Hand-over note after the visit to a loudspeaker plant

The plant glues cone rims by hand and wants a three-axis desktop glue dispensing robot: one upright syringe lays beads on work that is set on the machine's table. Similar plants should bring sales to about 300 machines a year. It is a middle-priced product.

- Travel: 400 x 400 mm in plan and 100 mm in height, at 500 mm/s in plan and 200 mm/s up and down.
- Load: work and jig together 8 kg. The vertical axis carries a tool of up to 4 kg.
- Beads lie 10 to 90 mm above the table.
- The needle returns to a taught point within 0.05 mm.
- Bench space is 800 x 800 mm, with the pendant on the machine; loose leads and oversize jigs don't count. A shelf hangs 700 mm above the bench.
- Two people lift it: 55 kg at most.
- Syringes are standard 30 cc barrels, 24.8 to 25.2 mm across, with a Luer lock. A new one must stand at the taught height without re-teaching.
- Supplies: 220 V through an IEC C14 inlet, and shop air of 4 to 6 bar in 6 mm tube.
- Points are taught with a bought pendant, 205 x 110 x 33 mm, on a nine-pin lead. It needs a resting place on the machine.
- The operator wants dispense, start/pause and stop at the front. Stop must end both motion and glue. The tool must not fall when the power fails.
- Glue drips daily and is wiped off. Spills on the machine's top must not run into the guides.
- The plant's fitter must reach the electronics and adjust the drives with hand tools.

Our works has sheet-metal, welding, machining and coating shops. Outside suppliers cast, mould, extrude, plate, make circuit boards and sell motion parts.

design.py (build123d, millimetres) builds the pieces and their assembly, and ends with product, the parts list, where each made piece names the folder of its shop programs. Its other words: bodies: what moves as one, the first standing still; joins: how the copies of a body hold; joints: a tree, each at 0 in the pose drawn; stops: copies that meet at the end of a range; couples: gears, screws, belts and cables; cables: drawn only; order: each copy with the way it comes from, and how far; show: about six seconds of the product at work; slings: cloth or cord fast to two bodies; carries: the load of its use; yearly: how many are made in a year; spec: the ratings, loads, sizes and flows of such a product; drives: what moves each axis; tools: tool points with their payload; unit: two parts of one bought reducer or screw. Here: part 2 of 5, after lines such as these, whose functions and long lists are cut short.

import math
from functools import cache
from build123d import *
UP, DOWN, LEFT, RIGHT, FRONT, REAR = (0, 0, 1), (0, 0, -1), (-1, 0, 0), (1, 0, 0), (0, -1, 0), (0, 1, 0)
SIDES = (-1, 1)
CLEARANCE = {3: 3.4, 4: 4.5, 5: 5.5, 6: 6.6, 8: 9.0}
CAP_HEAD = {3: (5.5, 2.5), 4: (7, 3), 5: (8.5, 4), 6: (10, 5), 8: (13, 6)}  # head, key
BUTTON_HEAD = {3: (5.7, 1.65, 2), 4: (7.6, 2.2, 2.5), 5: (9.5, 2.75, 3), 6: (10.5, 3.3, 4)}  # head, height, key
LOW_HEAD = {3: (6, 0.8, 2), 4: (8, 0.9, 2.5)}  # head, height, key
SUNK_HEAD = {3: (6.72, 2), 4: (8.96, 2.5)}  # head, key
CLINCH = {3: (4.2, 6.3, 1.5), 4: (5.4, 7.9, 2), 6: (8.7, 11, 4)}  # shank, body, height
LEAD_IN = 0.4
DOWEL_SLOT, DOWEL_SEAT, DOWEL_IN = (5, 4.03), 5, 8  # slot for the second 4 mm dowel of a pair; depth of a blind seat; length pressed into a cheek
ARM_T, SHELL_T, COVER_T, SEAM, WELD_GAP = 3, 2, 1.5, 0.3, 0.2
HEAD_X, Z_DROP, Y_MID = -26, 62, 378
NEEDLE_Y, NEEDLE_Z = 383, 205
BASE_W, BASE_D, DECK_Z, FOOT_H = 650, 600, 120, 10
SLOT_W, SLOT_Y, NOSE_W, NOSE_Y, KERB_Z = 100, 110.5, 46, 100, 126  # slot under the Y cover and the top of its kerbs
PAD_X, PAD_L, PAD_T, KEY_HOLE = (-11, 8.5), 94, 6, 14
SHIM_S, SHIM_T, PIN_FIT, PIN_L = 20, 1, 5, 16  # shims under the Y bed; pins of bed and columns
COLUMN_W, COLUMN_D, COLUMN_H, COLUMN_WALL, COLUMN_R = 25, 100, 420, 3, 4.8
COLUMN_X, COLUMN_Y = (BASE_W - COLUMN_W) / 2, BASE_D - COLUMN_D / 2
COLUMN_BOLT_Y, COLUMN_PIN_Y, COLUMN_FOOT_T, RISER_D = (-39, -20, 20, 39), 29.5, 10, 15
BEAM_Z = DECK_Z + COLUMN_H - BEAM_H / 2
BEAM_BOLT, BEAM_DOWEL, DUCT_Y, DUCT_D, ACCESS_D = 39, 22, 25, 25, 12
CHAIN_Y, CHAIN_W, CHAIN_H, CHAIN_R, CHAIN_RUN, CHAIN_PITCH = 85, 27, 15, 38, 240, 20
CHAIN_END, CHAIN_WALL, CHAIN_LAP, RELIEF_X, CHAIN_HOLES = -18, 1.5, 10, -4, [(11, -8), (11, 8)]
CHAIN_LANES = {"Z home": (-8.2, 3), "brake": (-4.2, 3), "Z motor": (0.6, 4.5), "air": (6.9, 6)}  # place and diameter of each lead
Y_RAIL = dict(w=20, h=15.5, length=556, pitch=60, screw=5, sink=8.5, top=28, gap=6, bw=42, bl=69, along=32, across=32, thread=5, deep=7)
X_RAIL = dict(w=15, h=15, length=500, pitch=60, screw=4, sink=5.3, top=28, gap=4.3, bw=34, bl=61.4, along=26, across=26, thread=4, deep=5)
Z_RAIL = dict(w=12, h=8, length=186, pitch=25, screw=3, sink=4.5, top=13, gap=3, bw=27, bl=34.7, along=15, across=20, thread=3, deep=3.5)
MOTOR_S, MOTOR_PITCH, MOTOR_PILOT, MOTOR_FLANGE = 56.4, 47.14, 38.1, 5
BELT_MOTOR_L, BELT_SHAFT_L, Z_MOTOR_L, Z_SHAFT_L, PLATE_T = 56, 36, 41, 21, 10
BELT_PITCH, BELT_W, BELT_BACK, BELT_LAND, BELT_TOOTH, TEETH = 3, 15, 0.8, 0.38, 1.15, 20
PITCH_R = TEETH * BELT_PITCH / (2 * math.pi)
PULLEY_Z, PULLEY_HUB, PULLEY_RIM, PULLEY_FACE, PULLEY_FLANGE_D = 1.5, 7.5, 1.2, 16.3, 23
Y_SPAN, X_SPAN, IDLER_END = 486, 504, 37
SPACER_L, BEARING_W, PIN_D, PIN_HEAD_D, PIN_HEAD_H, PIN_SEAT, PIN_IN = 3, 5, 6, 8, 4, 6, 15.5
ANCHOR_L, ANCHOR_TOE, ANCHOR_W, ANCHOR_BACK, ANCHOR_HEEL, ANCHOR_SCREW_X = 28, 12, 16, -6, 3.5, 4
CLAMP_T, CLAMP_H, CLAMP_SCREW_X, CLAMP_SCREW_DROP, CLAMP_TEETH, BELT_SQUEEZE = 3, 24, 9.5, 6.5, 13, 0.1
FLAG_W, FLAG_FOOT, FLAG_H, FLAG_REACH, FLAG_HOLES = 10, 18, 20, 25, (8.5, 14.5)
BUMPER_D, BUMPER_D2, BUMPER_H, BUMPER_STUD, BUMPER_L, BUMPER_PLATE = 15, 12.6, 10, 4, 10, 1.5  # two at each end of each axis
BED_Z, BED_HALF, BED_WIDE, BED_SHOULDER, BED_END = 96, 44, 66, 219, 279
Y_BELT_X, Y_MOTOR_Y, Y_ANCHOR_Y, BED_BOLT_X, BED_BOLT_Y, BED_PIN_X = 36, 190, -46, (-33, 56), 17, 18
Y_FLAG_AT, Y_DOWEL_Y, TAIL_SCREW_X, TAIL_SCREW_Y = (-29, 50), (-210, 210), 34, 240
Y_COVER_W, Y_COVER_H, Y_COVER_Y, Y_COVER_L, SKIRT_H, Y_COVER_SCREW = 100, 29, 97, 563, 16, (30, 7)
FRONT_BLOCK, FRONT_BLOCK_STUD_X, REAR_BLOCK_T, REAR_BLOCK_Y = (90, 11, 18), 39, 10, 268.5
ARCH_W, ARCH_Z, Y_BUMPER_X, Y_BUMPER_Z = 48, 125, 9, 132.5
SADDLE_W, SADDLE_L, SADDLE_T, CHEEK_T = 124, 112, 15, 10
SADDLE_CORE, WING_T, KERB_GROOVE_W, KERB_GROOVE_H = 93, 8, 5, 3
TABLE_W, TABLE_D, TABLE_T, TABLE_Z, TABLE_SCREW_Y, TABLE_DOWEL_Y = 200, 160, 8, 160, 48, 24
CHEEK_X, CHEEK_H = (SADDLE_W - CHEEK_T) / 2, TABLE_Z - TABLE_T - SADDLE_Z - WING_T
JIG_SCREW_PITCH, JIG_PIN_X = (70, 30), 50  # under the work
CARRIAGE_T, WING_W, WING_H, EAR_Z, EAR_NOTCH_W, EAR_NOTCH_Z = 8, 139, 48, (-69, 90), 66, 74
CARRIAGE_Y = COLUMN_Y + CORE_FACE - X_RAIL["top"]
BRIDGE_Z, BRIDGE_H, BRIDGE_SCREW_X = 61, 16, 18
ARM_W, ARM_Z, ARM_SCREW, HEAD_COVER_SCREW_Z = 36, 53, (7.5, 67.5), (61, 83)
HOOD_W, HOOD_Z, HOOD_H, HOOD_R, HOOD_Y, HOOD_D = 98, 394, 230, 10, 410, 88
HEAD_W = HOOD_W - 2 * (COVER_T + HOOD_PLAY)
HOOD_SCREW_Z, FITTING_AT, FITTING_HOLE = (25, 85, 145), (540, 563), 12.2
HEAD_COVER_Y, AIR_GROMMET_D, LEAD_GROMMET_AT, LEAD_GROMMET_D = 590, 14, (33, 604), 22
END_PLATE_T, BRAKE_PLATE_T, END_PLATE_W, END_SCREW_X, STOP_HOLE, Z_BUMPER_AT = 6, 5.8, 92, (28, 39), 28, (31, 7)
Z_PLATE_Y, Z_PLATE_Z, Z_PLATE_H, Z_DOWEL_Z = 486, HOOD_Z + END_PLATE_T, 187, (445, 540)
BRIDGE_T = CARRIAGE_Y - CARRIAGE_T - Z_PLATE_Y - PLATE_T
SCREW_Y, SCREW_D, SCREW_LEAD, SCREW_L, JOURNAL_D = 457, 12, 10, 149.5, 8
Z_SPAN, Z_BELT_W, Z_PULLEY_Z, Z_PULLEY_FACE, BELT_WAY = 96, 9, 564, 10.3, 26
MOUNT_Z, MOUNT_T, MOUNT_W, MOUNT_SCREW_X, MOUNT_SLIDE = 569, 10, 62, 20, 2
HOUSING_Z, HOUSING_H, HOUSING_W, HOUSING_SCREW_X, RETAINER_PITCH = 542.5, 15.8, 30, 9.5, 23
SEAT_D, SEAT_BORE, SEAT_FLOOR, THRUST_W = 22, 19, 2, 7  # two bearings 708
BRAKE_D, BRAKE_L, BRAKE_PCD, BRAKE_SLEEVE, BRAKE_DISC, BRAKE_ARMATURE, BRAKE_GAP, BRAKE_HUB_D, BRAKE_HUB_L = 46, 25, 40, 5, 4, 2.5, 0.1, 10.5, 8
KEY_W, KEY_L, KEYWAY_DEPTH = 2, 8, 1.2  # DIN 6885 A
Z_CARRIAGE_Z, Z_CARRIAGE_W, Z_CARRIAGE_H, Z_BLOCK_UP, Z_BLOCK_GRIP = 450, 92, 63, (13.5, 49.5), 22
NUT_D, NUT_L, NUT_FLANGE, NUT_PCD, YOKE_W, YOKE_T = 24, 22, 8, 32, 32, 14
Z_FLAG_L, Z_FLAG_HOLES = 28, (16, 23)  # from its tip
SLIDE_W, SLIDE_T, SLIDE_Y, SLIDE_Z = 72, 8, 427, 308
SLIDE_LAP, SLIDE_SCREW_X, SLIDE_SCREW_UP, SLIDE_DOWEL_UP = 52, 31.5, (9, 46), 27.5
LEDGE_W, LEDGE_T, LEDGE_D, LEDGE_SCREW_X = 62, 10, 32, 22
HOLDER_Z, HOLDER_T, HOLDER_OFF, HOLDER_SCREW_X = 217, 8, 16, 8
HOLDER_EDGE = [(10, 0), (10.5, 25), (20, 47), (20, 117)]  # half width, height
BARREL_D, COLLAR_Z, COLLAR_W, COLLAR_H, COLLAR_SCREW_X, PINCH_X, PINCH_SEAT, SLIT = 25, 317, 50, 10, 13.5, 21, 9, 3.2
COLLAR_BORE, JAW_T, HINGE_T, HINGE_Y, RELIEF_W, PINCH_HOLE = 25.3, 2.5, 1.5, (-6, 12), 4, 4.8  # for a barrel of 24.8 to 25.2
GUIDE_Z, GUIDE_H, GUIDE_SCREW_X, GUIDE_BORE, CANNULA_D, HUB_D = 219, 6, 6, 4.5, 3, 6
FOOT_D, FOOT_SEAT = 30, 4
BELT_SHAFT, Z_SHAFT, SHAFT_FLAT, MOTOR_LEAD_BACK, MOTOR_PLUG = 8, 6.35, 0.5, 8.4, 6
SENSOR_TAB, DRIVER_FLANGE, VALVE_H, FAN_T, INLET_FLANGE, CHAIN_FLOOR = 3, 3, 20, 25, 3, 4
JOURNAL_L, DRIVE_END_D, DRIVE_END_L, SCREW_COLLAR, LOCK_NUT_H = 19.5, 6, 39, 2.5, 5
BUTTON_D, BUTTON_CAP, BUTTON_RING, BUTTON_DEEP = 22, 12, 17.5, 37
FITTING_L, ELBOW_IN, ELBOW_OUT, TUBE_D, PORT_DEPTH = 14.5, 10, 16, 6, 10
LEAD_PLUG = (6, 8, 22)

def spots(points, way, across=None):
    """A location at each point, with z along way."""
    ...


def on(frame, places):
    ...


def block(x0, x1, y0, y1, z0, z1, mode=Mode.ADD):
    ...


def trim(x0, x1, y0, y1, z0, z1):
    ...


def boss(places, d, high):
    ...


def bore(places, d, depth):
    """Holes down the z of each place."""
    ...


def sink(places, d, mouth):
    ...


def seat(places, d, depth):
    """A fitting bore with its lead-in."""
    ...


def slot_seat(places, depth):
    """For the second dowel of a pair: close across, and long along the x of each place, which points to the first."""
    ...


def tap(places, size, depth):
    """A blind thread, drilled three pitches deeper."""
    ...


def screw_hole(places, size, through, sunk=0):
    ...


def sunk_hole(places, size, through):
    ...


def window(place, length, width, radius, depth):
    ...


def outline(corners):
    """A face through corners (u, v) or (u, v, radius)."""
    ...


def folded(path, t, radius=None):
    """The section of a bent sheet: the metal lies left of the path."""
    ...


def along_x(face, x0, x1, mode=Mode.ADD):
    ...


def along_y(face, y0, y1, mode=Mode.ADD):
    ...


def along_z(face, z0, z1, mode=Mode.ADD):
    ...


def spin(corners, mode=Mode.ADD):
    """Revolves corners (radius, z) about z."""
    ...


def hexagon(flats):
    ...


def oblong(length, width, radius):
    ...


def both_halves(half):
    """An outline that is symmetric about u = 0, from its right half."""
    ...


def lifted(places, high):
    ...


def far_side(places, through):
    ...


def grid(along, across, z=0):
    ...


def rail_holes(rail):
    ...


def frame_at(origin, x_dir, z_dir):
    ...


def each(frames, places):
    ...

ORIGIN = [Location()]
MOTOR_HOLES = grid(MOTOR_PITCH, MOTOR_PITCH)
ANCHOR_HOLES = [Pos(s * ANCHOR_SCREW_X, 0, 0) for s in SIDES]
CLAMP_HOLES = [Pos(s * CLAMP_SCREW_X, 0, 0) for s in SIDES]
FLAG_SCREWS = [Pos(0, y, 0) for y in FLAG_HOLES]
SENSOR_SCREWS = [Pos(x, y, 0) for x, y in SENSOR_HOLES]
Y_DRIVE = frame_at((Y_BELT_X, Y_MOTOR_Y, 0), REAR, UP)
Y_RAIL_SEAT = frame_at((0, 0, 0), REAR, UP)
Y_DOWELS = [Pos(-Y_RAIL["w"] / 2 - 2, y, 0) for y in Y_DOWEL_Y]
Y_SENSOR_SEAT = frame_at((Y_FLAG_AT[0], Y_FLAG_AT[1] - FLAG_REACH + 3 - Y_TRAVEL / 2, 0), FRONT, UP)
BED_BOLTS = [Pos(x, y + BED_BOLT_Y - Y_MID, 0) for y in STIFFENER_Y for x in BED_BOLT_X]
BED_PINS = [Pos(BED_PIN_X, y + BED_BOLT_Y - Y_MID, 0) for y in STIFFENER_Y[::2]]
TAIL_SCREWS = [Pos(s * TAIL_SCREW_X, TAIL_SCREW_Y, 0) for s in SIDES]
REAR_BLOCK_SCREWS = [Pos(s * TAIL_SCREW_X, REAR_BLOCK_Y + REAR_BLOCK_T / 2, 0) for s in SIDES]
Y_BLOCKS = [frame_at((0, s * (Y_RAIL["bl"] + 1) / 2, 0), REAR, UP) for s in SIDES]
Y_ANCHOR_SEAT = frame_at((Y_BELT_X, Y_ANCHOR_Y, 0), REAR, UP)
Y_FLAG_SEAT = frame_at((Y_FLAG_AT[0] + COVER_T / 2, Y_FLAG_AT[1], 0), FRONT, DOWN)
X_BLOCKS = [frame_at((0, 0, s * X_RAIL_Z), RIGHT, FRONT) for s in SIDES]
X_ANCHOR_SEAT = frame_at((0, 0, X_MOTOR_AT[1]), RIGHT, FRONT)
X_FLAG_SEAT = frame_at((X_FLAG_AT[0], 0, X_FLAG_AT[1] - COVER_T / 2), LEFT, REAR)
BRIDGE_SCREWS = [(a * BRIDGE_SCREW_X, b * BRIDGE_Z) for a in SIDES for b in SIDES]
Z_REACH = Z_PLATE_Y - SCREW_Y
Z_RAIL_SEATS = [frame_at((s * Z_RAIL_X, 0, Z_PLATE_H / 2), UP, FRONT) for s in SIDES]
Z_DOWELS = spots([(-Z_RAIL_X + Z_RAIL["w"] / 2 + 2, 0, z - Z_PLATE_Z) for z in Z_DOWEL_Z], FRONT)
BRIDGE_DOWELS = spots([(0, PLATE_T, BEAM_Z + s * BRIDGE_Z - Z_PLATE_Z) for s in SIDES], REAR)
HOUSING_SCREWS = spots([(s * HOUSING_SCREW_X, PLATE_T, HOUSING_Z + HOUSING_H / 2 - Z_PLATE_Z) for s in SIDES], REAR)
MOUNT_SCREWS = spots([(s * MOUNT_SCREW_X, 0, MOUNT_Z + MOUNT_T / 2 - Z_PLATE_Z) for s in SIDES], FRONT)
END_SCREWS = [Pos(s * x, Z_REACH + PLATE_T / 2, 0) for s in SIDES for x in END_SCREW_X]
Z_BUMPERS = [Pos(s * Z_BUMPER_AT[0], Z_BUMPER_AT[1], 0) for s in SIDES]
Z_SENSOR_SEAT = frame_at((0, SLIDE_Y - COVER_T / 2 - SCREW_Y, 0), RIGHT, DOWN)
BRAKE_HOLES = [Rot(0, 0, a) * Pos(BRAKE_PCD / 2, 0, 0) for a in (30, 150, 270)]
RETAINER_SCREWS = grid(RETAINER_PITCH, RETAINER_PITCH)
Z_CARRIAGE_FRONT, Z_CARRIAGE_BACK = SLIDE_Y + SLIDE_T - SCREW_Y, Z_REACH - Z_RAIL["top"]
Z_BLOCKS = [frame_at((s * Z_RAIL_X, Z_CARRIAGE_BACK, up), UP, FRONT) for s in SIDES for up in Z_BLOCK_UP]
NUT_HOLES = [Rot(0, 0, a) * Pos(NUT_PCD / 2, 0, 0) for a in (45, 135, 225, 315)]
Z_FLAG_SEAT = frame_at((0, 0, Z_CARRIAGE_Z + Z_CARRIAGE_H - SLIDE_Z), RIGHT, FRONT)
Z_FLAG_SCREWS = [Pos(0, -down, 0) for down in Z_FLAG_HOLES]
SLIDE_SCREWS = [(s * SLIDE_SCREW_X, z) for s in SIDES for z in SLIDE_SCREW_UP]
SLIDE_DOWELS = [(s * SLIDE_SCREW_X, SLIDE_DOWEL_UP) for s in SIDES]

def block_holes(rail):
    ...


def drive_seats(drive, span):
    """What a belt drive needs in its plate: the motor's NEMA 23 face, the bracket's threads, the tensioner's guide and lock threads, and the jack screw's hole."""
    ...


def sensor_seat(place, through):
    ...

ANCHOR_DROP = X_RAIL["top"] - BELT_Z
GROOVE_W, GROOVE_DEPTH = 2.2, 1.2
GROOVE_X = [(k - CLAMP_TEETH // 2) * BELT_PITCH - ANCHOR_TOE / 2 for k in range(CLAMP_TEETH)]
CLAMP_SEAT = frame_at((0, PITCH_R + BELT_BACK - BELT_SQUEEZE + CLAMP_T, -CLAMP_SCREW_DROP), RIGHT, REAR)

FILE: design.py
def make_belt_anchor():
    """It hangs from the carriage at z = 0, inside the belt's loop. The clamp rocks on its heel and presses six teeth of each end into the grooves; on Y the toe runs under the deck."""
    half, toe, land, low = ANCHOR_L / 2, -ANCHOR_L / 2 - ANCHOR_TOE, PITCH_R - BELT_LAND, -ANCHOR_W / 2 - ANCHOR_DROP
    with BuildPart() as anchor:
        along_y(outline([(toe, low), (half, low), (half, 0), (-half, 0), (-half, low + ANCHOR_W, 3), (toe, low + ANCHOR_W)]), ANCHOR_BACK, land - GROOVE_DEPTH)
        block(toe, half, 0, land, low, low + ANCHOR_W)
        block(-half, half, 0, CLAMP_SEAT.position.Y - CLAMP_T, -ANCHOR_HEEL, 0)
        for x in GROOVE_X:
            trim(x - GROOVE_W / 2, x + GROOVE_W / 2, land - GROOVE_DEPTH, land, low, low + ANCHOR_W)
        tap(ANCHOR_HOLES, 4, 11)
        bore(on(CLAMP_SEAT, CLAMP_HOLES), 3, CLAMP_SEAT.position.Y - ANCHOR_BACK)
    return anchor.part


def make_belt_clamp():
    half, toe, heel = ANCHOR_L / 2, -ANCHOR_L / 2 - ANCHOR_TOE, 0.5 - CLAMP_SCREW_DROP
    edge, step = heel + CLAMP_H, heel + CLAMP_H - BELT_W - 0.5
    with BuildPart() as clamp:
        along_z(outline([(x, y, 1.5) for x, y in ((-half, heel), (half, heel), (half, edge), (toe, edge), (toe, step), (-half, step))]), -CLAMP_T, 0)
        sunk_hole(CLAMP_HOLES, 3, CLAMP_T)
    return clamp.part


def make_home_flag():
    with BuildPart() as flag:
        along_x(folded([(0, FLAG_H), (0, 0), (FLAG_FOOT, 0)], COVER_T), -FLAG_W / 2, FLAG_W / 2)
        block(0, FLAG_REACH, 0, COVER_T, FLAG_H - FLAG_W, FLAG_H)
        screw_hole(lifted(FLAG_SCREWS, COVER_T), 3, COVER_T)
    return flag.part


# ---------------------------------------------------------------- Y axis

def make_y_bed():
    """Six shims level it on the welded stiffeners, and two pins square it to the columns."""
    front = Y_MOTOR_Y - Y_SPAN - IDLER_END
    with BuildPart() as bed:
        along_z(outline([(-BED_HALF, front), (BED_WIDE, front), (BED_WIDE, BED_SHOULDER), (BED_HALF, BED_SHOULDER, 5.5), (BED_HALF, BED_END), (-BED_HALF, BED_END)]), -PLATE_T, 0)
        drive_seats(Y_DRIVE, Y_SPAN)
        bore(on(Y_RAIL_SEAT, rail_holes(Y_RAIL)), Y_RAIL["screw"], PLATE_T)
        seat(Y_DOWELS, 4, PLATE_T)
        seat(BED_PINS, PIN_FIT, PLATE_T)
        sensor_seat(Y_SENSOR_SEAT, PLATE_T)
        bore(BED_BOLTS, 6, PLATE_T)
        bore(TAIL_SCREWS, 4, PLATE_T)
        screw_hole(REAR_BLOCK_SCREWS, 4, PLATE_T)
    return bed.part


def arch(width, opening, *top):
    return both_halves([(ARCH_W / 2, opening, 3.5), (ARCH_W / 2, 0), (width / 2, 0), *top])


def make_y_front_block():
    width, thick, high = FRONT_BLOCK
    crown = Y_BUMPER_Z - DECK_Z + BUMPER_D / 2 + 2
    with BuildPart() as front:
        along_y(arch(width, ARCH_Z - DECK_Z, (width / 2, high), (ARCH_W / 2, high, 3.5), (ARCH_W / 2, crown)), -thick / 2, thick / 2)
        screw_hole([Pos(s * FRONT_BLOCK_STUD_X, 0, high) for s in SIDES], 4, high)
        bore(spots([(s * Y_COVER_SCREW[0], thick / 2, Y_COVER_SCREW[1]) for s in SIDES], REAR), 4, thick)
        bore(spots([(s * Y_BUMPER_X, thick / 2, Y_BUMPER_Z - DECK_Z) for s in SIDES], REAR), 4, thick)
    return front.part


REAR_BLOCK_H = DECK_Z + Y_COVER_H - COVER_T - BED_Z


def make_y_rear_block():
    with BuildPart() as rear:
        along_y(arch(2 * BED_HALF, ARCH_Z - BED_Z, (BED_HALF, REAR_BLOCK_H)), -REAR_BLOCK_T / 2, REAR_BLOCK_T / 2)
        tap(spots([(s * TAIL_SCREW_X, 0, 0) for s in SIDES], DOWN), 4, 11)
        tap([Pos(s * Y_COVER_SCREW[0], 0, REAR_BLOCK_H) for s in SIDES], 4, 9)
        bore(spots([(s * Y_BUMPER_X, REAR_BLOCK_T / 2, Y_BUMPER_Z - BED_Z) for s in SIDES], REAR), 4, REAR_BLOCK_T)
    return rear.part


Y_COVER_REAR_SCREWS = [Pos(s * Y_COVER_SCREW[0], Y_MID + REAR_BLOCK_Y + REAR_BLOCK_T / 2 - Y_COVER_Y, Y_COVER_H) for s in SIDES]
Y_COVER_FRONT_SCREWS = spots([(s * Y_COVER_SCREW[0], 0, Y_COVER_SCREW[1]) for s in SIDES], FRONT)


def make_y_cover():
    """A bead of sealant closes the seam under its front wall, up to the kerbs."""
    half, t, bend, skirt = Y_COVER_W / 2, COVER_T, 2 * COVER_T, Y_COVER_H - SKIRT_H
    with BuildPart() as cover:
        along_y(folded([(half, skirt), (half, Y_COVER_H), (-half, Y_COVER_H), (-half, skirt)], t), bend, Y_COVER_L)
        along_x(folded([(10, Y_COVER_H), (0, Y_COVER_H), (0, 10)], t), bend - half, half - bend)
        block(-half, half, 0, t, SEAM, Y_COVER_H - bend - 0.8)
        screw_hole(Y_COVER_FRONT_SCREWS + Y_COVER_REAR_SCREWS, 4, t)
    return cover.part


def make_y_tail():
    """Closes the end of the bed behind the base, and carries the kerbs' line on; its origin is that of the bed."""
    half, t, bend, floor = SLOT_W / 2, COVER_T, 2 * COVER_T, -PLATE_T - COVER_T
    back, top = Y_COVER_Y + Y_COVER_L - Y_MID, KERB_Z - BED_Z
    with BuildPart() as tail:
        along_y(folded([(-half, top), (-half, floor), (half, floor), (half, top)], t), BASE_D + SEAM - Y_MID, back - bend)
        along_x(folded([(back - 10, floor), (back, floor), (back, REAR_BLOCK_H - SEAM)], t), bend - half, half - bend)
        block(-half, half, back - t, back, floor + bend + 0.8, top)
        screw_hole(lifted(TAIL_SCREWS + REAR_BLOCK_SCREWS, -PLATE_T), 4, t)
    return tail.part


TABLE_SCREWS = grid(2 * CHEEK_X, 2 * TABLE_SCREW_Y)
CHEEK_DOWELS = spots([(0, s * TABLE_DOWEL_Y, 0) for s in SIDES], UP, FRONT)
CHEEK_SEATS = [Pos(s * CHEEK_X, 0, WING_T) for s in SIDES]
SADDLE_HOLES, SADDLE_SLOTS = (each(CHEEK_SEATS, [dowel]) for dowel in CHEEK_DOWELS)
TABLE_HOLE, TABLE_SLOT = on(Pos(-CHEEK_X, 0, 0), far_side(CHEEK_DOWELS, TABLE_T))


def make_saddle():
    """Its wings pass between the kerbs and the cover's skirts; the cheeks stand on them, milled in one cut, each with its dowels in a hole and a slot."""
    core, half = SADDLE_CORE / 2, SADDLE_L / 2
    with BuildPart() as saddle:
        block(-SADDLE_W / 2, SADDLE_W / 2, -half, half, 0, WING_T)
        block(-core, core, -half, half, 0, SADDLE_T)
        for s in SIDES:
            trim(s * core, s * (core + KERB_GROOVE_W), -half, half, 0, KERB_GROOVE_H)
        screw_hole(lifted(each(Y_BLOCKS, block_holes(Y_RAIL)), SADDLE_T), Y_RAIL["thread"], SADDLE_T)
        screw_hole(lifted(on(Y_ANCHOR_SEAT, ANCHOR_HOLES), SADDLE_T), 4, SADDLE_T)
        tap(on(Y_FLAG_SEAT, FLAG_SCREWS), 3, 6)
        bore(lifted(TABLE_SCREWS, WING_T), 4, WING_T)
        seat(SADDLE_HOLES, 4, WING_T)
        slot_seat(SADDLE_SLOTS, DOWEL_SEAT)
    return saddle.part


def make_cheek():
    with BuildPart() as cheek:
        block(-CHEEK_T / 2, CHEEK_T / 2, -SADDLE_L / 2, SADDLE_L / 2, 0, CHEEK_H)
        screw_hole([Pos(0, s * TABLE_SCREW_Y, CHEEK_H) for s in SIDES], 4, CHEEK_H)
        seat(lifted(CHEEK_DOWELS, CHEEK_H), 4, CHEEK_H)
        sink(far_side(CHEEK_DOWELS, 0), 4, 4 + 2 * LEAD_IN)
    return cheek.part


def make_table():
    """Two dowels in the left cheek locate it, in a hole and a slot. A jig goes on two 4 mm pins and four M4 screws."""
    with BuildPart() as table:
        block(-TABLE_W / 2, TABLE_W / 2, -TABLE_D / 2, TABLE_D / 2, -TABLE_T, 0)
        sunk_hole(TABLE_SCREWS, 4, TABLE_T)
        seat([TABLE_HOLE], 4, DOWEL_SEAT)
        bore([TABLE_HOLE], 3.8, DOWEL_SEAT + 0.6)
        slot_seat([TABLE_SLOT], DOWEL_SEAT)
        bore(grid(*JIG_SCREW_PITCH), 4, TABLE_T)
        seat([Pos(s * JIG_PIN_X, 0, 0) for s in SIDES], 4, TABLE_T)
    return table.part


# ---------------------------------------------------------------- head

CARRIAGE_DOWELS = spots([(0, -CARRIAGE_T, s * BRIDGE_Z) for s in SIDES], FRONT)
ARM_SCREWS = spots([(s * ARM_SCREW[0], 0, ARM_SCREW[1]) for s in SIDES], REAR)


def make_x_carriage():
    """Its rear face lies on y = 0; the ears leave the beam above and below, and the Z belt passes the notch in the upper one."""
    ear, wing, h = HEAD_W / 2, WING_W / 2, WING_H / 2
    with BuildPart() as carriage:
        along_y(both_halves([(ear, EAR_Z[0]), (ear, -h, 3.5), (wing, -h), (wing, h), (ear, h, 3.5), (ear, EAR_Z[1]),
                             (EAR_NOTCH_W / 2, EAR_Z[1]), (EAR_NOTCH_W / 2, EAR_NOTCH_Z, 3.5)]), -CARRIAGE_T, 0)
        screw_hole(lifted(each(X_BLOCKS, block_holes(X_RAIL)) + on(X_ANCHOR_SEAT, ANCHOR_HOLES), CARRIAGE_T), 4, CARRIAGE_T)
        screw_hole(spots([(x, 0, z) for x, z in BRIDGE_SCREWS], REAR), 5, CARRIAGE_T, 5)
        seat(CARRIAGE_DOWELS, 5, CARRIAGE_T)
        bore(on(X_FLAG_SEAT, FLAG_SCREWS), 3, CARRIAGE_T)
        bore(ARM_SCREWS, 4, CARRIAGE_T)
        for s in SIDES:
            tap(spots([(s * ear, -CARRIAGE_T / 2, z) for z in HEAD_COVER_SCREW_Z], (s, 0, 0)), 3, 8)
    return carriage.part


def make_bridge():
    with BuildPart() as bridge:
        block(-HEAD_W / 2 + 1, HEAD_W / 2 - 1, -BRIDGE_T, 0, -BRIDGE_H / 2, BRIDGE_H / 2)
        screw_hole(spots([(s * BRIDGE_SCREW_X, 0, 0) for s in SIDES], REAR), 5, BRIDGE_T)
        seat(spots([(0, 0, 0)], REAR), 5, BRIDGE_T)
    return bridge.part


def make_chain_arm():
    reach = COLUMN_Y + CHAIN_Y - CARRIAGE_Y
    with BuildPart() as arm:
        along_x(folded([(0, EAR_NOTCH_Z), (0, ARM_Z), (reach + 16, ARM_Z)], ARM_T), -ARM_W / 2, ARM_W / 2)
        screw_hole(lifted(ARM_SCREWS, ARM_T), 4, ARM_T)
        bore([Pos(x, reach + y, ARM_Z + ARM_T) for x, y in CHAIN_HOLES], CLINCH[3][0], ARM_T)
    return arm.part


def make_z_back_plate():
    half, notch = HEAD_W / 2, Z_PULLEY_Z - 1 - Z_PLATE_Z
    ends = on(Pos(0, -Z_REACH, 0), END_SCREWS)
    with BuildPart() as plate:
        along_y(both_halves([(half, 0), (half, Z_PLATE_H), (BELT_WAY / 2, Z_PLATE_H), (BELT_WAY / 2, notch, 5.5)]), 0, PLATE_T)
        bore(each(Z_RAIL_SEATS, rail_holes(Z_RAIL)), 3, PLATE_T)
        seat(Z_DOWELS, 4, PLATE_T)
        bore(spots([(x, 0, BEAM_Z + z - Z_PLATE_Z) for x, z in BRIDGE_SCREWS], FRONT), 5, PLATE_T)
        seat(BRIDGE_DOWELS, 5, PLATE_T)
        screw_hole(HOUSING_SCREWS + MOUNT_SCREWS, 4, PLATE_T, 4.5)
        tap(lifted(ends, Z_PLATE_H) + far_side(ends, 0), 4, 11.5)
        for s in SIDES:
            tap(spots([(s * half, PLATE_T / 2, HOOD_Z + z - Z_PLATE_Z) for z in HOOD_SCREW_Z], (s, 0, 0)), 3, 8)
    return plate.part


END_PLATE_BACK = Z_REACH + PLATE_T + 2


def make_z_stop_plate():
    """It carries the lower bumpers; the ball nut dips into its hole."""
    half = END_PLATE_W / 2
    with BuildPart() as plate:
        along_z(both_halves([(half, Z_CARRIAGE_FRONT + 2, 3), (half, END_PLATE_BACK, 3)]), -END_PLATE_T, 0)
        bore(ORIGIN, STOP_HOLE, END_PLATE_T)
        bore(Z_BUMPERS, 4, END_PLATE_T)
        sunk_hole(far_side(END_SCREWS, END_PLATE_T), 4, END_PLATE_T)
    return plate.part


def make_brake_plate():
    """The brake's disc rubs on its ground top face; the upper bumpers and the home sensor hang under it."""
    half, t = END_PLATE_W / 2, BRAKE_PLATE_T
    with BuildPart() as plate:
        along_z(both_halves([(20, Z_SENSOR_SEAT.position.Y - 10, 3), (half, -2, 3), (half, END_PLATE_BACK, 3)]), 0, t)
        bore([Pos(0, 0, t)], DRIVE_END_D + 3, t)
        bore(lifted(BRAKE_HOLES, t), 3, t)
        bore(lifted(Z_BUMPERS, t), 4, t)
        screw_hole(lifted(END_SCREWS, t), 4, t)
        sensor_seat(Z_SENSOR_SEAT, t)
    return plate.part


def make_z_motor_mount():
    """Its origin is under the motor's NEMA 23 face; the belt runs in its fork, and the motor slides back in the slots to tension it."""
    front, half, way = Z_REACH + PLATE_T - Z_SPAN, MOUNT_W / 2, BELT_WAY / 2
    with BuildPart() as mount:
        along_z(both_halves([(way, way + MOUNT_SLIDE, way - 1), (way, front), (half, front), (half, half, 3)]), 0, MOUNT_T)
        window(Pos(0, 0, MOUNT_T), MOTOR_PILOT + 0.4, MOTOR_PILOT + 0.4 + 2 * MOUNT_SLIDE, MOTOR_PILOT / 2, 2)
        for hole in lifted(MOTOR_HOLES, MOUNT_T):
            window(hole, 4.6, 4.6 + 2 * MOUNT_SLIDE, 2.2, MOUNT_T)
        tap(spots([(s * MOUNT_SCREW_X, front, MOUNT_T / 2) for s in SIDES], FRONT), 4, 12)
    return mount.part


def make_screw_housing():
    top, half = [Pos(0, 0, HOUSING_H)], HOUSING_W / 2
    with BuildPart() as housing:
        block(-half, half, -half, Z_REACH, 0, HOUSING_H)
        seat(top, SEAT_D, HOUSING_H - SEAT_FLOOR)  # H7; the pair stands 0.2 proud, so that the retainer clamps it
        bore(top, SEAT_BORE, HOUSING_H)
        tap(lifted(RETAINER_SCREWS, HOUSING_H), 3, 7.5)
        tap(spots([(s * HOUSING_SCREW_X, Z_REACH, HOUSING_H / 2) for s in SIDES], REAR), 4, 12)
    return housing.part

def make_bearing_retainer():
    with BuildPart() as retainer:
        along_z(oblong(HOUSING_W, HOUSING_W, 2), -SHELL_T, 0)
        bore(ORIGIN, SEAT_BORE, SHELL_T)
        screw_hole(RETAINER_SCREWS, 3, SHELL_T)
    return retainer.part


Z_CARRIAGE_DOWELS = spots([(x, Z_CARRIAGE_FRONT, z) for x, z in SLIDE_DOWELS], FRONT)


def make_z_carriage():
    """A yoke about the screw's axis: its arms pass beside the bearing housing, each on two guide blocks, and their ends meet the bumpers."""
    deep, half = Z_CARRIAGE_BACK - Z_CARRIAGE_FRONT, Z_CARRIAGE_W / 2
    with BuildPart() as carriage:
        along_y(both_halves([(half, 0), (half, Z_CARRIAGE_H), (YOKE_W / 2, Z_CARRIAGE_H), (YOKE_W / 2, YOKE_T)]), Z_CARRIAGE_FRONT, Z_CARRIAGE_BACK)
        seat([Pos(0, 0, YOKE_T)], NUT_D, YOKE_T)
        bore(lifted(NUT_HOLES, YOKE_T), 4, YOKE_T)
        screw_hole(lifted(each(Z_BLOCKS, block_holes(Z_RAIL)), deep), 3, deep, deep - Z_BLOCK_GRIP)
        tap(spots([(x, Z_CARRIAGE_FRONT, z) for x, z in SLIDE_SCREWS], FRONT), 5, 10)
        seat(Z_CARRIAGE_DOWELS, 4, 7)
        bore(Z_CARRIAGE_DOWELS, 3.8, 8)
    return carriage.part


SLIDE_UP = Z_CARRIAGE_Z - SLIDE_Z
SLIDE_HOLE, SLIDE_SLOT = spots([(x, SLIDE_T, SLIDE_UP + z) for x, z in SLIDE_DOWELS], REAR, LEFT)


def make_z_slide():
    with BuildPart() as slide:
        block(-SLIDE_W / 2, SLIDE_W / 2, 0, SLIDE_T, 0, SLIDE_UP + SLIDE_LAP)
        screw_hole(spots([(x, 0, SLIDE_UP + z) for x, z in SLIDE_SCREWS], FRONT), 5, SLIDE_T)
        seat([SLIDE_HOLE], 4, SLIDE_T)
        slot_seat([SLIDE_SLOT], SLIDE_T)
        bore(on(Z_FLAG_SEAT, Z_FLAG_SCREWS), 3, SLIDE_T)
        tap(spots([(s * LEDGE_SCREW_X, SLIDE_T / 2, 0) for s in SIDES], DOWN), 4, 12)
    return slide.part


def make_z_flag():
    with BuildPart() as flag:
        along_z(Pos(0, -Z_FLAG_L / 2) * oblong(FLAG_W, Z_FLAG_L, 1), 0, COVER_T)
        screw_hole(lifted(Z_FLAG_SCREWS, COVER_T), 3, COVER_T)
    return flag.part


def make_hood():
    half = HOOD_W / 2
    with BuildPart() as hood:
        along_z(folded([(-half, HOOD_D), (-half, 0), (half, 0), (half, HOOD_D)], COVER_T, HOOD_R - COVER_T), 0, HOOD_H)
        for s in SIDES:
            screw_hole(spots([(s * half, Z_PLATE_Y + PLATE_T / 2 - HOOD_Y, z) for z in HOOD_SCREW_Z], (s, 0, 0)), 3, COVER_T)
    return hood.part


def make_hood_lid():
    half = HOOD_W / 2 - COVER_T - 0.05
    with BuildPart() as lid:
        along_z(both_halves([(half, COVER_T + 0.05, HOOD_R - COVER_T), (half, HOOD_D)]), -COVER_T, 0)
    return lid.part


AIR_GROMMET_AT = (COVER_T + ELBOW_IN - HOOD_W / 2, FITTING_AT[1])


def make_head_cover():
    """Closes the back of the hood above the beam, round the Z motor; its origin is that of the hood."""
    half, t, bend = HOOD_W / 2, COVER_T, 2 * COVER_T
    back, low = HEAD_COVER_Y - HOOD_Y, BEAM_Z + ARM_Z - HOOD_Z
    with BuildPart() as cover:
        along_y(folded([(half, low), (half, HOOD_H), (-half, HOOD_H), (-half, low)], t), HOOD_D + SEAM, back - bend)
        along_x(folded([(back, HOOD_H - 10), (back, HOOD_H), (back - 10, HOOD_H)], t), bend - half, half - bend)
        block(-half, half, back - t, back, low + ARM_T + 1, HOOD_H - bend - 0.8)
        for s in SIDES:
            screw_hole(spots([(s * half, CARRIAGE_Y - CARRIAGE_T / 2 - HOOD_Y, BEAM_Z + z - HOOD_Z) for z in HEAD_COVER_SCREW_Z], (s, 0, 0)), 3, t)
        for (x, z), d in ((AIR_GROMMET_AT, AIR_GROMMET_D), (LEAD_GROMMET_AT, LEAD_GROMMET_D)):
            bore(spots([(x, back, z - HOOD_Z)], REAR), d, t)
        bore(spots([(-half, FITTING_AT[0] - HOOD_Y, FITTING_AT[1] - HOOD_Z)], LEFT), FITTING_HOLE, t)
    return cover.part


# ---------------------------------------------------------------- syringe holder

HOLDER_Y = NEEDLE_Y + HOLDER_OFF
LEDGE_SCREWS = spots([(s * LEDGE_SCREW_X, SLIDE_Y + SLIDE_T / 2 - HOLDER_Y - HOLDER_T, -LEDGE_T) for s in SIDES], DOWN)
HOLDER_SCREWS = spots([(s * HOLDER_SCREW_X, 0, SLIDE_Z - LEDGE_T / 2 - HOLDER_Z) for s in SIDES], FRONT)
COLLAR_SCREWS = spots([(s * COLLAR_SCREW_X, HOLDER_T, COLLAR_Z + COLLAR_H / 2 - HOLDER_Z) for s in SIDES], REAR)
GUIDE_SCREWS = spots([(s * GUIDE_SCREW_X, HOLDER_T, GUIDE_Z + GUIDE_H / 2 - HOLDER_Z) for s in SIDES], REAR)
PINCH_SCREW = frame_at((PINCH_X, -PINCH_SEAT, COLLAR_H / 2), RIGHT, FRONT)


def make_holder_ledge():
    with BuildPart() as ledge:
        block(-LEDGE_W / 2, LEDGE_W / 2, 0, LEDGE_D, -LEDGE_T, 0)
        screw_hole(LEDGE_SCREWS, 4, LEDGE_T, 4.5)
        tap(spots([(s * HOLDER_SCREW_X, 0, -LEDGE_T / 2) for s in SIDES], FRONT), 4, 10)
    return ledge.part


def make_syringe_holder():
    with BuildPart() as holder:
        along_y(both_halves([HOLDER_EDGE[0], (*HOLDER_EDGE[1], 10), *HOLDER_EDGE[2:]]), 0, HOLDER_T)
        screw_hole(HOLDER_SCREWS, 4, HOLDER_T, 4.5)
        screw_hole(COLLAR_SCREWS + GUIDE_SCREWS, 3, HOLDER_T)
    return holder.part


def make_barrel_clamp():
    """The slit runs on past the bore into a cross slot, which leaves a long leaf at the left edge; the jaw closes on it by up to 0.7."""
    half, front, relief = COLLAR_W / 2, -COLLAR_BORE / 2 - JAW_T, HINGE_T + (RELIEF_W - COLLAR_W) / 2
    with BuildPart() as clamp:
        along_z(outline([(-half, HOLDER_OFF), (-half, -6), (-19, front), (15.8, front), (15.8, -PINCH_SEAT, 1.6), (half, -PINCH_SEAT), (half, HOLDER_OFF)]), 0, COLLAR_H)
        seat([Pos(0, 0, COLLAR_H)], COLLAR_BORE, COLLAR_H)  # 30 cc barrel
        trim(relief, half, -SLIT / 2, SLIT / 2, 0, COLLAR_H)
        window(Pos(relief, sum(HINGE_Y) / 2, COLLAR_H), RELIEF_W, HINGE_Y[1] - HINGE_Y[0], 1.8, COLLAR_H)
        bore([PINCH_SCREW], PINCH_HOLE, PINCH_SEAT)  # ISO 273 coarse, so that the jaw swings clear of the screw
        bore([PINCH_SCREW], 4, PINCH_SEAT + HOLDER_OFF)
        tap(spots([(s * COLLAR_SCREW_X, HOLDER_OFF, COLLAR_H / 2) for s in SIDES], REAR), 3, 6)
    return clamp.part


def make_tip_guide():
    """The cone of the needle's hub seats in it, so each new syringe stands at the taught height; the wet tip passes clear."""
    half = HOLDER_EDGE[0][0]
    with BuildPart() as guide:
        along_z(both_halves([(half - 5, -5), (half, 1), (half, HOLDER_OFF)]), 0, GUIDE_H)
        bore([Pos(0, 0, GUIDE_H)], GUIDE_BORE, GUIDE_H)
        sink([Pos(0, 0, GUIDE_H)], GUIDE_BORE, HUB_D)
        tap(spots([(s * GUIDE_SCREW_X, HOLDER_OFF, GUIDE_H / 2) for s in SIDES], REAR), 3, 6)
    return guide.part


# ---------------------------------------------------------------- fasteners

def shank(size, length):
    tip = 0.12 * size
    return [(0, -length), (size / 2 - tip, -length), (size / 2, tip - length)]


@cache
def make_screw(standard, size, length):
    r = size / 2
    if standard == "ISO4762":
        (head, key), top = CAP_HEAD[size], size
        corners = [(r, 0), (head / 2, 0), (head / 2, 0.9 * top), (head / 2 - 0.1 * size, top)]
    elif standard == "ISO7380":
        head, top, key = BUTTON_HEAD[size]
        corners = [(r, 0), (head / 2, 0), (head / 2, 0.15 * top), (0.35 * head, top, 0.5 * size)]
    elif standard == "low":
        head, top, key = LOW_HEAD[size]
        corners = [(r, 0), (head / 2, 0), (head / 2, top, top / 3)]
    elif standard == "ISO10642":
        (head, key), top = SUNK_HEAD[size], 0
        corners = [(r, r - head / 2), (head / 2, 0)]
    else:
        key, top, corners = r, 0, [(r, 0)]
    with BuildPart() as screw:
        spin(shank(size, length) + corners + [(0, top)])
        along_z(hexagon(key), top - 0.45 * size, top + 1, Mode.SUBTRACT)
    return screw.part


@cache
def make_nut(size, flats, high):
    with BuildPart() as nut:
        along_z(hexagon(flats), 0, high)
        spin([(size / 2, 0), (flats / 2, 0), (0.6 * flats, 0.06 * flats), (0.6 * flats, high - 0.06 * flats), (flats / 2, high), (size / 2, high)], Mode.INTERSECT)
    return nut.part


@cache
def make_ring(inside, outside, high):
    """A washer, a standoff or one ring of a ball bearing."""
    with BuildPart() as ring:
        spin([(inside / 2, 0), (outside / 2, 0), (outside / 2, high), (inside / 2, high)])
    return ring.part


@cache
def make_dowel(d, length):
    with BuildPart() as dowel:
        boss(ORIGIN, d, length)
        chamfer(dowel.edges().filter_by(GeomType.CIRCLE), d / 10)
    return dowel.part


def make_diamond_pin():
    """Its lower half is a press fit, s6 in H7; the upper half touches only along y."""
    r, tight, half = PIN_FIT / 2, PIN_FIT / 2 + 0.012, PIN_L / 2
    with BuildPart() as pin:
        spin([(0, 0), (r - 0.5, 0), (tight, 0.5), (tight, half), (r, half), (r, PIN_L - 0.5), (r - 0.5, PIN_L), (0, PIN_L)])
        for s in SIDES:
            along_z(outline([(s * 0.6, -r), (s * r, -r), (s * r, r), (s * 0.6, r), (s * 0.8 * r, 0)]), half, PIN_L, Mode.SUBTRACT)
    return pin.part


def make_bed_shim():
    with BuildPart() as shim:
        along_z(oblong(SHIM_S, SHIM_S, 2), 0, SHIM_T)
        window(Pos(0, CLEARANCE[6] / 2 - SHIM_S / 2, SHIM_T), CLEARANCE[6], SHIM_S, 3.2, SHIM_T)
    return shim.part


@cache
def make_clinch_nut(size):
    neck, body, high = CLINCH[size]
    with BuildPart() as nut:
        spin([(size / 2, -0.9), (neck / 2, -0.9), (neck / 2, 0), (body / 2, 0), (body / 2, high), (size / 2, high)])
    return nut.part


def make_jack_bolt():
    with BuildPart() as bolt:
        add(make_nut(4, 7, 2.8))
        spin(shank(4, 25) + [(2, 2.8), (0, 2.8)])
    return bolt.part


def make_lock_screw():
    """Its captive washer bridges the slot, and bears on z = 0."""
    with BuildPart() as screw:
        add(Pos(0, 0, 0.8) * make_screw("ISO4762", 4, 16))
        boss(ORIGIN, 9, 0.8)
    return screw.part


def make_flange_nut():
    """M4, DIN 6923."""
    with BuildPart() as nut:
        add(make_nut(4, 7, 4.6))
        spin([(2, 0), (5, 0), (5, 0.8), (3.5, 1.5), (2, 1.5)])
    return nut.part


def make_weld_stud():
    """Its bare flange is the seat of the earth lead's eye."""
    with BuildPart() as stud:
        spin(shank(4, 10) + [(2, -0.8), (4.5, -0.8), (4.5, 0), (0, 0)])
    return stud.part


def make_clinch_stud(length):
    with BuildPart() as stud:
        boss(ORIGIN, 4, length)
        chamfer(stud.edges().sort_by(Axis.Z)[-1], 0.48)
    return stud.part


def make_ring_terminal():
    with BuildPart() as terminal:
        boss(ORIGIN, 8, 0.8)
        block(0, 9, -2, 2, 0, 0.8)
        boss(spots([(7, 0, 2.2)], RIGHT), 4.4, 10)
        bore([Pos(0, 0, 0.8)], 4.3, 0.8)
    return terminal.part


def make_rubber_foot():
    """Its face against the base lies on z = 0; a steel washer is moulded in under the screw's head."""
    hole, recess = CLEARANCE[6] / 2, CAP_HEAD[6][0] / 2 + 0.65
    with BuildPart() as foot:
        spin([(hole, 0), (FOOT_D / 2, 0), (FOOT_D * 5 / 12, FOOT_H, 0.6), (recess, FOOT_H), (recess, FOOT_SEAT), (hole, FOOT_SEAT)])
    return foot.part


def make_bumper_foot():
    """Solid rubber, bonded to its stud's plate; about 90 N a mm."""
    with BuildPart() as foot:
        with Locations((0, 0, -BUMPER_H / 2)):
            Cone(BUMPER_D2 / 2, BUMPER_D / 2, BUMPER_H)
        fillet(foot.edges().group_by(Axis.Z)[0], 0.06 * BUMPER_D)
        with Locations((0, 0, -BUMPER_PLATE / 2)):
            Cylinder(BUMPER_D / 2 - 1, BUMPER_PLATE, mode=Mode.SUBTRACT)  # rubber reaches round the plate's edge
    return foot.part


def make_bumper_stud():
    with BuildPart() as stud:
        with Locations((0, 0, BUMPER_L / 2)):
            Cylinder(BUMPER_STUD / 2, BUMPER_L)
        chamfer(stud.edges().group_by(Axis.Z)[-1], BUMPER_STUD * 0.1)
        with Locations((0, 0, -BUMPER_PLATE / 2)):
            Cylinder(BUMPER_D / 2 - 1, BUMPER_PLATE)
    return stud.part


def make_grommet(hole, inside, wall=COVER_T):
    rim = hole / 2 + 2
    with BuildPart() as grommet:
        spin([(inside / 2, 2), (rim, 2, 0.8), (rim, 0), (hole / 2, 0), (hole / 2, -wall), (rim, -wall), (rim, -wall - 2, 0.8), (inside / 2, -wall - 2)])
    return grommet.part


def make_cable_bush():
    """It lines the way through pad, deck and column foot."""
    r, inside, length = RISER_D / 2 + 0.02, 6.85, PAD_T + SHELL_T + COLUMN_FOOT_T + 2
    with BuildPart() as bush:
        spin([(inside, 1, 0.5), (9, 1), (9, 0), (r, 0), (r, 1 - length), (r - 0.3, -length), (inside, -length)])
    return bush.part


def make_hole_plug():
    r = ACCESS_D / 2 - 0.05
    with BuildPart() as plug:
        spin([(0, 1.5), (7.75, 1.2, 0.5), (7.75, 0), (r, 0), (r, -COLUMN_WALL), (r + 0.4, -COLUMN_WALL - 0.6), (r - 0.5, -9.5), (r - 1.1, -9.5), (r - 1.1, 0), (0, 0)])
        trim(-r - 1, r + 1, -0.75, 0.75, -9.5, -0.8)
        trim(-0.75, 0.75, -r - 1, r + 1, -9.5, -0.8)
    return plug.part


# ---------------------------------------------------------------- guides and drives, all

def rail_section(rail, play=0):
    w, h = rail["w"] / 2 + play, rail["h"]
    waist = w - 0.13 * rail["w"]
    return both_halves([(w, 0), (w, 0.3 * h), (waist, 0.42 * h), (waist, 0.62 * h), (w, 0.74 * h), (w, h + play)])


def make_rail(rail):
    holes = lifted(rail_holes(rail), rail["h"])
    with BuildPart() as bar:
        along_x(rail_section(rail), -rail["length"] / 2, rail["length"] / 2)
        screw_hole(holes, rail["screw"], rail["h"])
        bore(holes, CAP_HEAD[rail["screw"]][0] + 0.5, rail["sink"])
    return bar.part


def make_guide_block(rail):
    """Its top face lies on z = 0; the end caps carry the wipers."""
    w, half, low = rail["bw"] / 2, rail["bl"] / 2, rail["gap"] - rail["top"]
    with BuildPart() as carriage:
        block(-0.68 * half, 0.68 * half, -w, w, low, 0)
        block(-half, half, 0.5 - w, w - 0.5, low, -0.5)
        along_x(Pos(0, -rail["top"]) * rail_section(rail, 0.04), -half, half, Mode.SUBTRACT)
        bore(block_holes(rail), rail["thread"], rail["deep"])
    return carriage.part


def rotor_profile(length, shaft, reach, play=0):
    r, core = shaft / 2 + play, 13 + 5 * play
    return [(0, 4 - length - play), (r, 4 - length - play), (r, 11 - length - play), (core, 11 - length - play), (core, play - 9), (r, play - 9), (r, reach - 0.4)]


def make_stator(length, shaft):
    """NEMA 23: its face lies on z = 0, and its keyed plug looks along -x."""
    half, lead_z = MOTOR_S / 2, MOTOR_LEAD_BACK - length
    with BuildPart() as stator:
        along_z(oblong(MOTOR_S, MOTOR_S, 3), -length, 0)
        for hole in MOTOR_HOLES:
            window(hole * Pos(hole.position.X / 8, hole.position.Y / 8, -MOTOR_FLANGE), 15.5, 15.5, 4.8, length)
        boss(ORIGIN, MOTOR_PILOT, 1.6)
        block(-half - MOTOR_PLUG, -half, -8, 8, lead_z - 4, lead_z + 4)
        bore(MOTOR_HOLES, 5.1, MOTOR_FLANGE)
        spin(rotor_profile(length, shaft, 3, 0.03) + [(0, 3)], Mode.SUBTRACT)
    return stator.part


def make_rotor(length, shaft, reach, flat):
    with BuildPart() as rotor:
        spin(rotor_profile(length, shaft, reach) + [(shaft / 2 - 0.4, reach), (0, reach)])
        trim(shaft / 2 - SHAFT_FLAT, shaft, -shaft, shaft, *flat)
    return rotor.part


PULLEY_H, Z_PULLEY_H = (face + 2 * PULLEY_RIM for face in (PULLEY_FACE, Z_PULLEY_FACE))


def set_screws(shaft):
    """One bears on the shaft's flat, the other a quarter turn on."""
    return [frame_at((shaft / 2 - SHAFT_FLAT + 4, 0, -PULLEY_HUB / 2), UP, RIGHT), frame_at((0, shaft / 2 + 4, -PULLEY_HUB / 2), UP, REAR)]


def toothed_rim(high):
    """Twenty HTD 3M teeth between two flanges, from z = 0."""
    r = PITCH_R - BELT_LAND
    boss(ORIGIN, 2 * r, high)
    groove = both_halves([(0.92, r - 1.28, 0.6), (1.02, r + 0.3)])
    along_z(Sketch([Rot(0, 0, k * 360 / TEETH) * groove for k in range(TEETH)]), 0, high, Mode.SUBTRACT)
    boss([Pos(0, 0, 0), Pos(0, 0, high - PULLEY_RIM)], PULLEY_FLANGE_D, PULLEY_RIM)


def make_pulley(high, shaft):
    with BuildPart() as pulley:
        toothed_rim(high)
        boss([Pos(0, 0, -PULLEY_HUB)], 16, PULLEY_HUB)
        bore([Pos(0, 0, high)], shaft, high + PULLEY_HUB)
        bore(lifted(set_screws(shaft), 2), 4, 7.5)
    return pulley.part


def make_idler():
    rib, tight = SPACER_L + BEARING_W - PULLEY_Z, 6.495
    with BuildPart() as idler:
        toothed_rim(PULLEY_H)
        spin([(0, 0), (6.8, 0), (tight, 0.3), (tight, rib), (5.7, rib), (5.7, rib + SPACER_L), (tight, rib + SPACER_L), (tight, PULLEY_H - 0.3), (6.8, PULLEY_H), (0, PULLEY_H)], Mode.SUBTRACT)
    return idler.part


def make_belt(span, width=BELT_W):
    """HTD 3M belt round the motor's pulley at x = 0 and a second wheel at x = -span."""
    turn = math.pi * PITCH_R

    def point(s, out):
        side, s = (-1, s - span - turn) if s >= span + turn else (1, s)
        a, r = max(s - span, 0) / PITCH_R, PITCH_R + out
        return side * (min(s, span) - span / 2 + r * math.sin(a)) - span / 2, side * r * math.cos(a)

    tooth = [(-0.9, -BELT_LAND + 0.03), (-0.5, -BELT_LAND - BELT_TOOTH), (0.5, -BELT_LAND - BELT_TOOTH), (0.9, -BELT_LAND + 0.03)]
    count = 2 * span // BELT_PITCH + TEETH
    inside = [point((k * BELT_PITCH + u) % (count * BELT_PITCH), out) for k in range(count) for u, out in tooth]
    with BuildPart() as belt:
        with BuildSketch(Plane.XY.offset(-width / 2)):
            with Locations((-span / 2, 0)):
                SlotCenterToCenter(span, 2 * (PITCH_R + BELT_BACK))
            add(outline(inside), mode=Mode.SUBTRACT)
        extrude(amount=width)
    return belt.part


SHOULDER_Z, BRAKE_Z = HOUSING_Z + SEAT_FLOOR, Z_PLATE_Z + Z_PLATE_H + BRAKE_PLATE_T
KEY_SEAT = frame_at((0, KEYWAY_DEPTH - DRIVE_END_D / 2, BRAKE_Z + BRAKE_HUB_L / 2 - SHOULDER_Z), UP, FRONT)


def make_ball_screw():
    """The shoulder for its bearings lies on z = 0; its end has a flat for the pulley and a keyway for the brake."""
    r, top = SCREW_D / 2, JOURNAL_L + DRIVE_END_L
    with BuildPart() as screw:
        spin([(0, -SCREW_L), (r - 1, -SCREW_L), (r, 1 - SCREW_L), (r, -SCREW_COLLAR), (5, -SCREW_COLLAR), (5, 0), (JOURNAL_D / 2, 0), (JOURNAL_D / 2, JOURNAL_L - 0.5),
              (JOURNAL_D / 2 - 0.5, JOURNAL_L), (DRIVE_END_D / 2, JOURNAL_L), (DRIVE_END_D / 2, top - 0.4), (DRIVE_END_D / 2 - 0.4, top), (0, top)])
        trim(DRIVE_END_D / 2 - SHAFT_FLAT, r, -r, r, JOURNAL_L + Z_PULLEY_H, JOURNAL_L + Z_PULLEY_H + PULLEY_HUB)
        window(KEY_SEAT * Pos(0, 0, KEY_W), KEY_L, KEY_W, KEY_W / 2 - 0.05, KEY_W)
    return screw.part


def make_ball_nut():
    with BuildPart() as nut:
        boss([Pos(0, 0, -NUT_FLANGE)], 40, NUT_FLANGE)
        block(-20, 20, -15, 15, -NUT_FLANGE, 0, Mode.INTERSECT)
        boss(ORIGIN, NUT_D - 0.02, NUT_L)
        chamfer(nut.edges().sort_by(Axis.Z)[-1], 0.5)
        bore([Pos(0, 0, NUT_L)], SCREW_D + 0.06, NUT_L + NUT_FLANGE)
        screw_hole(NUT_HOLES, 4, NUT_FLANGE)
    return nut.part


def make_lock_nut():
    with BuildPart() as nut:
        spin([(JOURNAL_D / 2, 0), (6, 0), (6, 1), (7, 1), (7, LOCK_NUT_H), (JOURNAL_D / 2, LOCK_NUT_H)])
        block(-6, 6, -7, 7, 0, LOCK_NUT_H, Mode.INTERSECT)
    return nut.part


def make_brake_key():
    with BuildPart() as key:
        along_z(oblong(KEY_L, KEY_W, KEY_W / 2 - 0.05), 0, KEY_W)
    return key.part


BRAKE_COIL = BRAKE_DISC + BRAKE_ARMATURE + BRAKE_GAP
BRAKE_LEAD = (0, BRAKE_D / 2 - 3, BRAKE_COIL + 5.5)


def make_brake_body():
    """Coil and springs; it stands on three sleeves on z = 0, and its lead leaves along +y."""
    with BuildPart() as body:
        spin([(BRAKE_HUB_D / 2 + 0.5, BRAKE_COIL), (BRAKE_D / 2, BRAKE_COIL), (BRAKE_D / 2, BRAKE_L, 0.4), (14.4, BRAKE_L), (14.4, BRAKE_L - 0.8), (BRAKE_HUB_D / 2 + 0.5, BRAKE_L - 0.8)])
        boss(BRAKE_HOLES, BRAKE_SLEEVE, BRAKE_COIL)
        bore(lifted(BRAKE_HOLES, BRAKE_L), 3.2, BRAKE_L)
        bore(spots([(0, BRAKE_D / 2, BRAKE_LEAD[2])], REAR), 3.6, BRAKE_D / 2 - BRAKE_LEAD[1])
    return body.part


def make_brake_armature():
    top = BRAKE_DISC + BRAKE_ARMATURE
    with BuildPart() as armature:
        boss([Pos(0, 0, BRAKE_DISC)], BRAKE_D - 1, BRAKE_ARMATURE)
        bore([Pos(0, 0, top)], BRAKE_HUB_D + 1, BRAKE_ARMATURE)
        bore(lifted(BRAKE_HOLES, top), BRAKE_SLEEVE + 0.4, BRAKE_ARMATURE)
    return armature.part


def make_brake_disc():
    with BuildPart() as disc:
        boss(ORIGIN, BRAKE_PCD - BRAKE_SLEEVE - 2, BRAKE_DISC)
        boss(ORIGIN, BRAKE_HUB_D, BRAKE_HUB_L)
        bore([Pos(0, 0, BRAKE_HUB_L)], DRIVE_END_D, BRAKE_HUB_L)
        trim(-KEY_W / 2, KEY_W / 2, -DRIVE_END_D / 2 - 1, 0, 0, BRAKE_HUB_L)
    return disc.part


def make_lead_plug():
    """A keyed and latched pair in the run of a lead, along z."""
    w, high, length = LEAD_PLUG
    with BuildPart() as plug:
        along_z(oblong(w, high - 1.5, 0.5), -length / 2, length / 2)
        block(-1.5, 1.5, 0, high / 2, -5, 5)
        bore(spots([(0, 0, length / 2)], UP) + spots([(0, 0, -length / 2)], DOWN), 3, 6)
    return plug.part


def make_home_sensor():
    with BuildPart() as sensor:
        block(-3.5, 3.5, -6.8, 6.8, 0, 14)
        block(0, 13.5, -6.8, 6.8, 0, SENSOR_TAB)
        trim(-3.5, 3.5, -2.5, 2.5, 5, 14)
        screw_hole(lifted(SENSOR_SCREWS, SENSOR_TAB), 3, SENSOR_TAB)
    return sensor.part


CHAIN_LOW = (CHAIN_RUN - HEAD_X) / 2
CHAIN_UP = CHAIN_RUN - CHAIN_LOW


def chain_band(t):
    """The chain's side view, t to each side of its middle line."""
    with BuildSketch() as band:
        with Locations((-CHAIN_LOW, CHAIN_R)):
            Circle(CHAIN_R + t)
            Circle(CHAIN_R - t, mode=Mode.SUBTRACT)
            Rectangle(2 * CHAIN_R, 4 * CHAIN_R, align=(Align.MIN, Align.CENTER), mode=Mode.SUBTRACT)
        for length, z in ((CHAIN_LOW, 0), (CHAIN_UP, 2 * CHAIN_R)):
            with Locations((-CHAIN_LOW, z)):
                Rectangle(length + CHAIN_LAP, 2 * t, align=(Align.MIN, Align.CENTER))
    return band.sketch


def make_cable_chain():
    """Its origin is the middle of its first link; it runs along -x, turns up and comes back. Each end snaps onto a bracket's pins."""
    half, side, inside = CHAIN_H / 2, CHAIN_W / 2, CHAIN_W / 2 - CHAIN_WALL
    ends = [Pos(CHAIN_LAP / 2, 0), Pos(CHAIN_UP - CHAIN_LOW + CHAIN_LAP / 2, 2 * CHAIN_R)]
    hinges = [end * Pos(-x, 0) for end, run in zip(ends, (CHAIN_LOW, CHAIN_UP)) for x in range(CHAIN_PITCH, int(run), CHAIN_PITCH)]
    hinges += [Pos(-CHAIN_LOW, CHAIN_R) * Rot(0, 0, -a) * Pos(0, -CHAIN_R) for a in range(15, 180, 30)]
    outer, inner = chain_band(half), chain_band(half - CHAIN_WALL)
    with BuildPart() as chain:
        along_y(outer, -side, side)
        along_y(inner, -inside, inside, Mode.SUBTRACT)
        along_y(Sketch([hinge * oblong(12, CHAIN_H + 2, 0.2) for hinge in hinges + ends]), -inside, inside, Mode.SUBTRACT)
        along_y(Sketch([hinge * both_halves([(0, s * 3.5), (2.2, s * (half + 1))]) for hinge in hinges for s in SIDES]), -side, side, Mode.SUBTRACT)
        bore([Pos(0, -side, 0) * Rot(90, 0, 0) * hinge for hinge in hinges + ends], 4.5, CHAIN_W)
    return chain.part


def make_chain_bracket():
    """Its floor lies on z = 0, and the chain hinges on its -x end."""
    side = CHAIN_W / 2 - CHAIN_WALL - 0.05
    with BuildPart() as bracket:
        along_y(outline([(CHAIN_END, 0), (-CHAIN_END, 0), (-CHAIN_END, CHAIN_FLOOR), (6, CHAIN_FLOOR), (-4, CHAIN_H), (CHAIN_END, CHAIN_H)]), -side, side)
        trim(CHAIN_END, -CHAIN_END, CHAIN_WALL - side, side - CHAIN_WALL, CHAIN_FLOOR, CHAIN_H)
        boss([spots([(CHAIN_END + CHAIN_LAP / 2, s * side, CHAIN_H / 2)], (0, s, 0))[0] for s in SIDES], 4.4, 0.7)
        sunk_hole([Pos(x, y, CHAIN_FLOOR) for x, y in CHAIN_HOLES], 3, CHAIN_FLOOR)
    return bracket.part


def make_strain_relief():
    """A slit rubber block that is squeezed between a bracket's sides and grips each lead."""
    half = CHAIN_W / 2 - 2 * CHAIN_WALL + 0.15
    with BuildPart() as relief:
        block(-3, 3, -half, half, CHAIN_FLOOR, CHAIN_H - 2)
        for y, d in CHAIN_LANES.values():
            bore(spots([(3, y, CHAIN_H / 2)], RIGHT), d, 6)
            trim(-3, 3, y - 0.2, y + 0.2, CHAIN_H / 2, CHAIN_H)
    return relief.part


# ---------------------------------------------------------------- controls and sockets: the panel's front lies on z = 0

def make_button_body():
    with BuildPart() as body:
        spin([(0, -30), (8.5, -30), (8.5, -16), (9.5, -16), (9.5, 0), (BUTTON_D / 2, 0), (BUTTON_D / 2, 1.2), (BUTTON_D / 2 - 0.8, 2), (BUTTON_RING / 2, 2), (BUTTON_RING / 2, -0.5), (0, -0.5)])
        for x in (-4.75, 0, 4.75):
            block(x - 0.25, x + 0.25, -1.4, 1.4, -BUTTON_DEEP, -30)
    return body.part


def make_button_cap():
    with BuildPart() as cap:
        spin([(0, 0), (BUTTON_CAP / 2, 0), (BUTTON_CAP / 2, 2.8, 0.4), (0, 2.8)])
    return cap.part
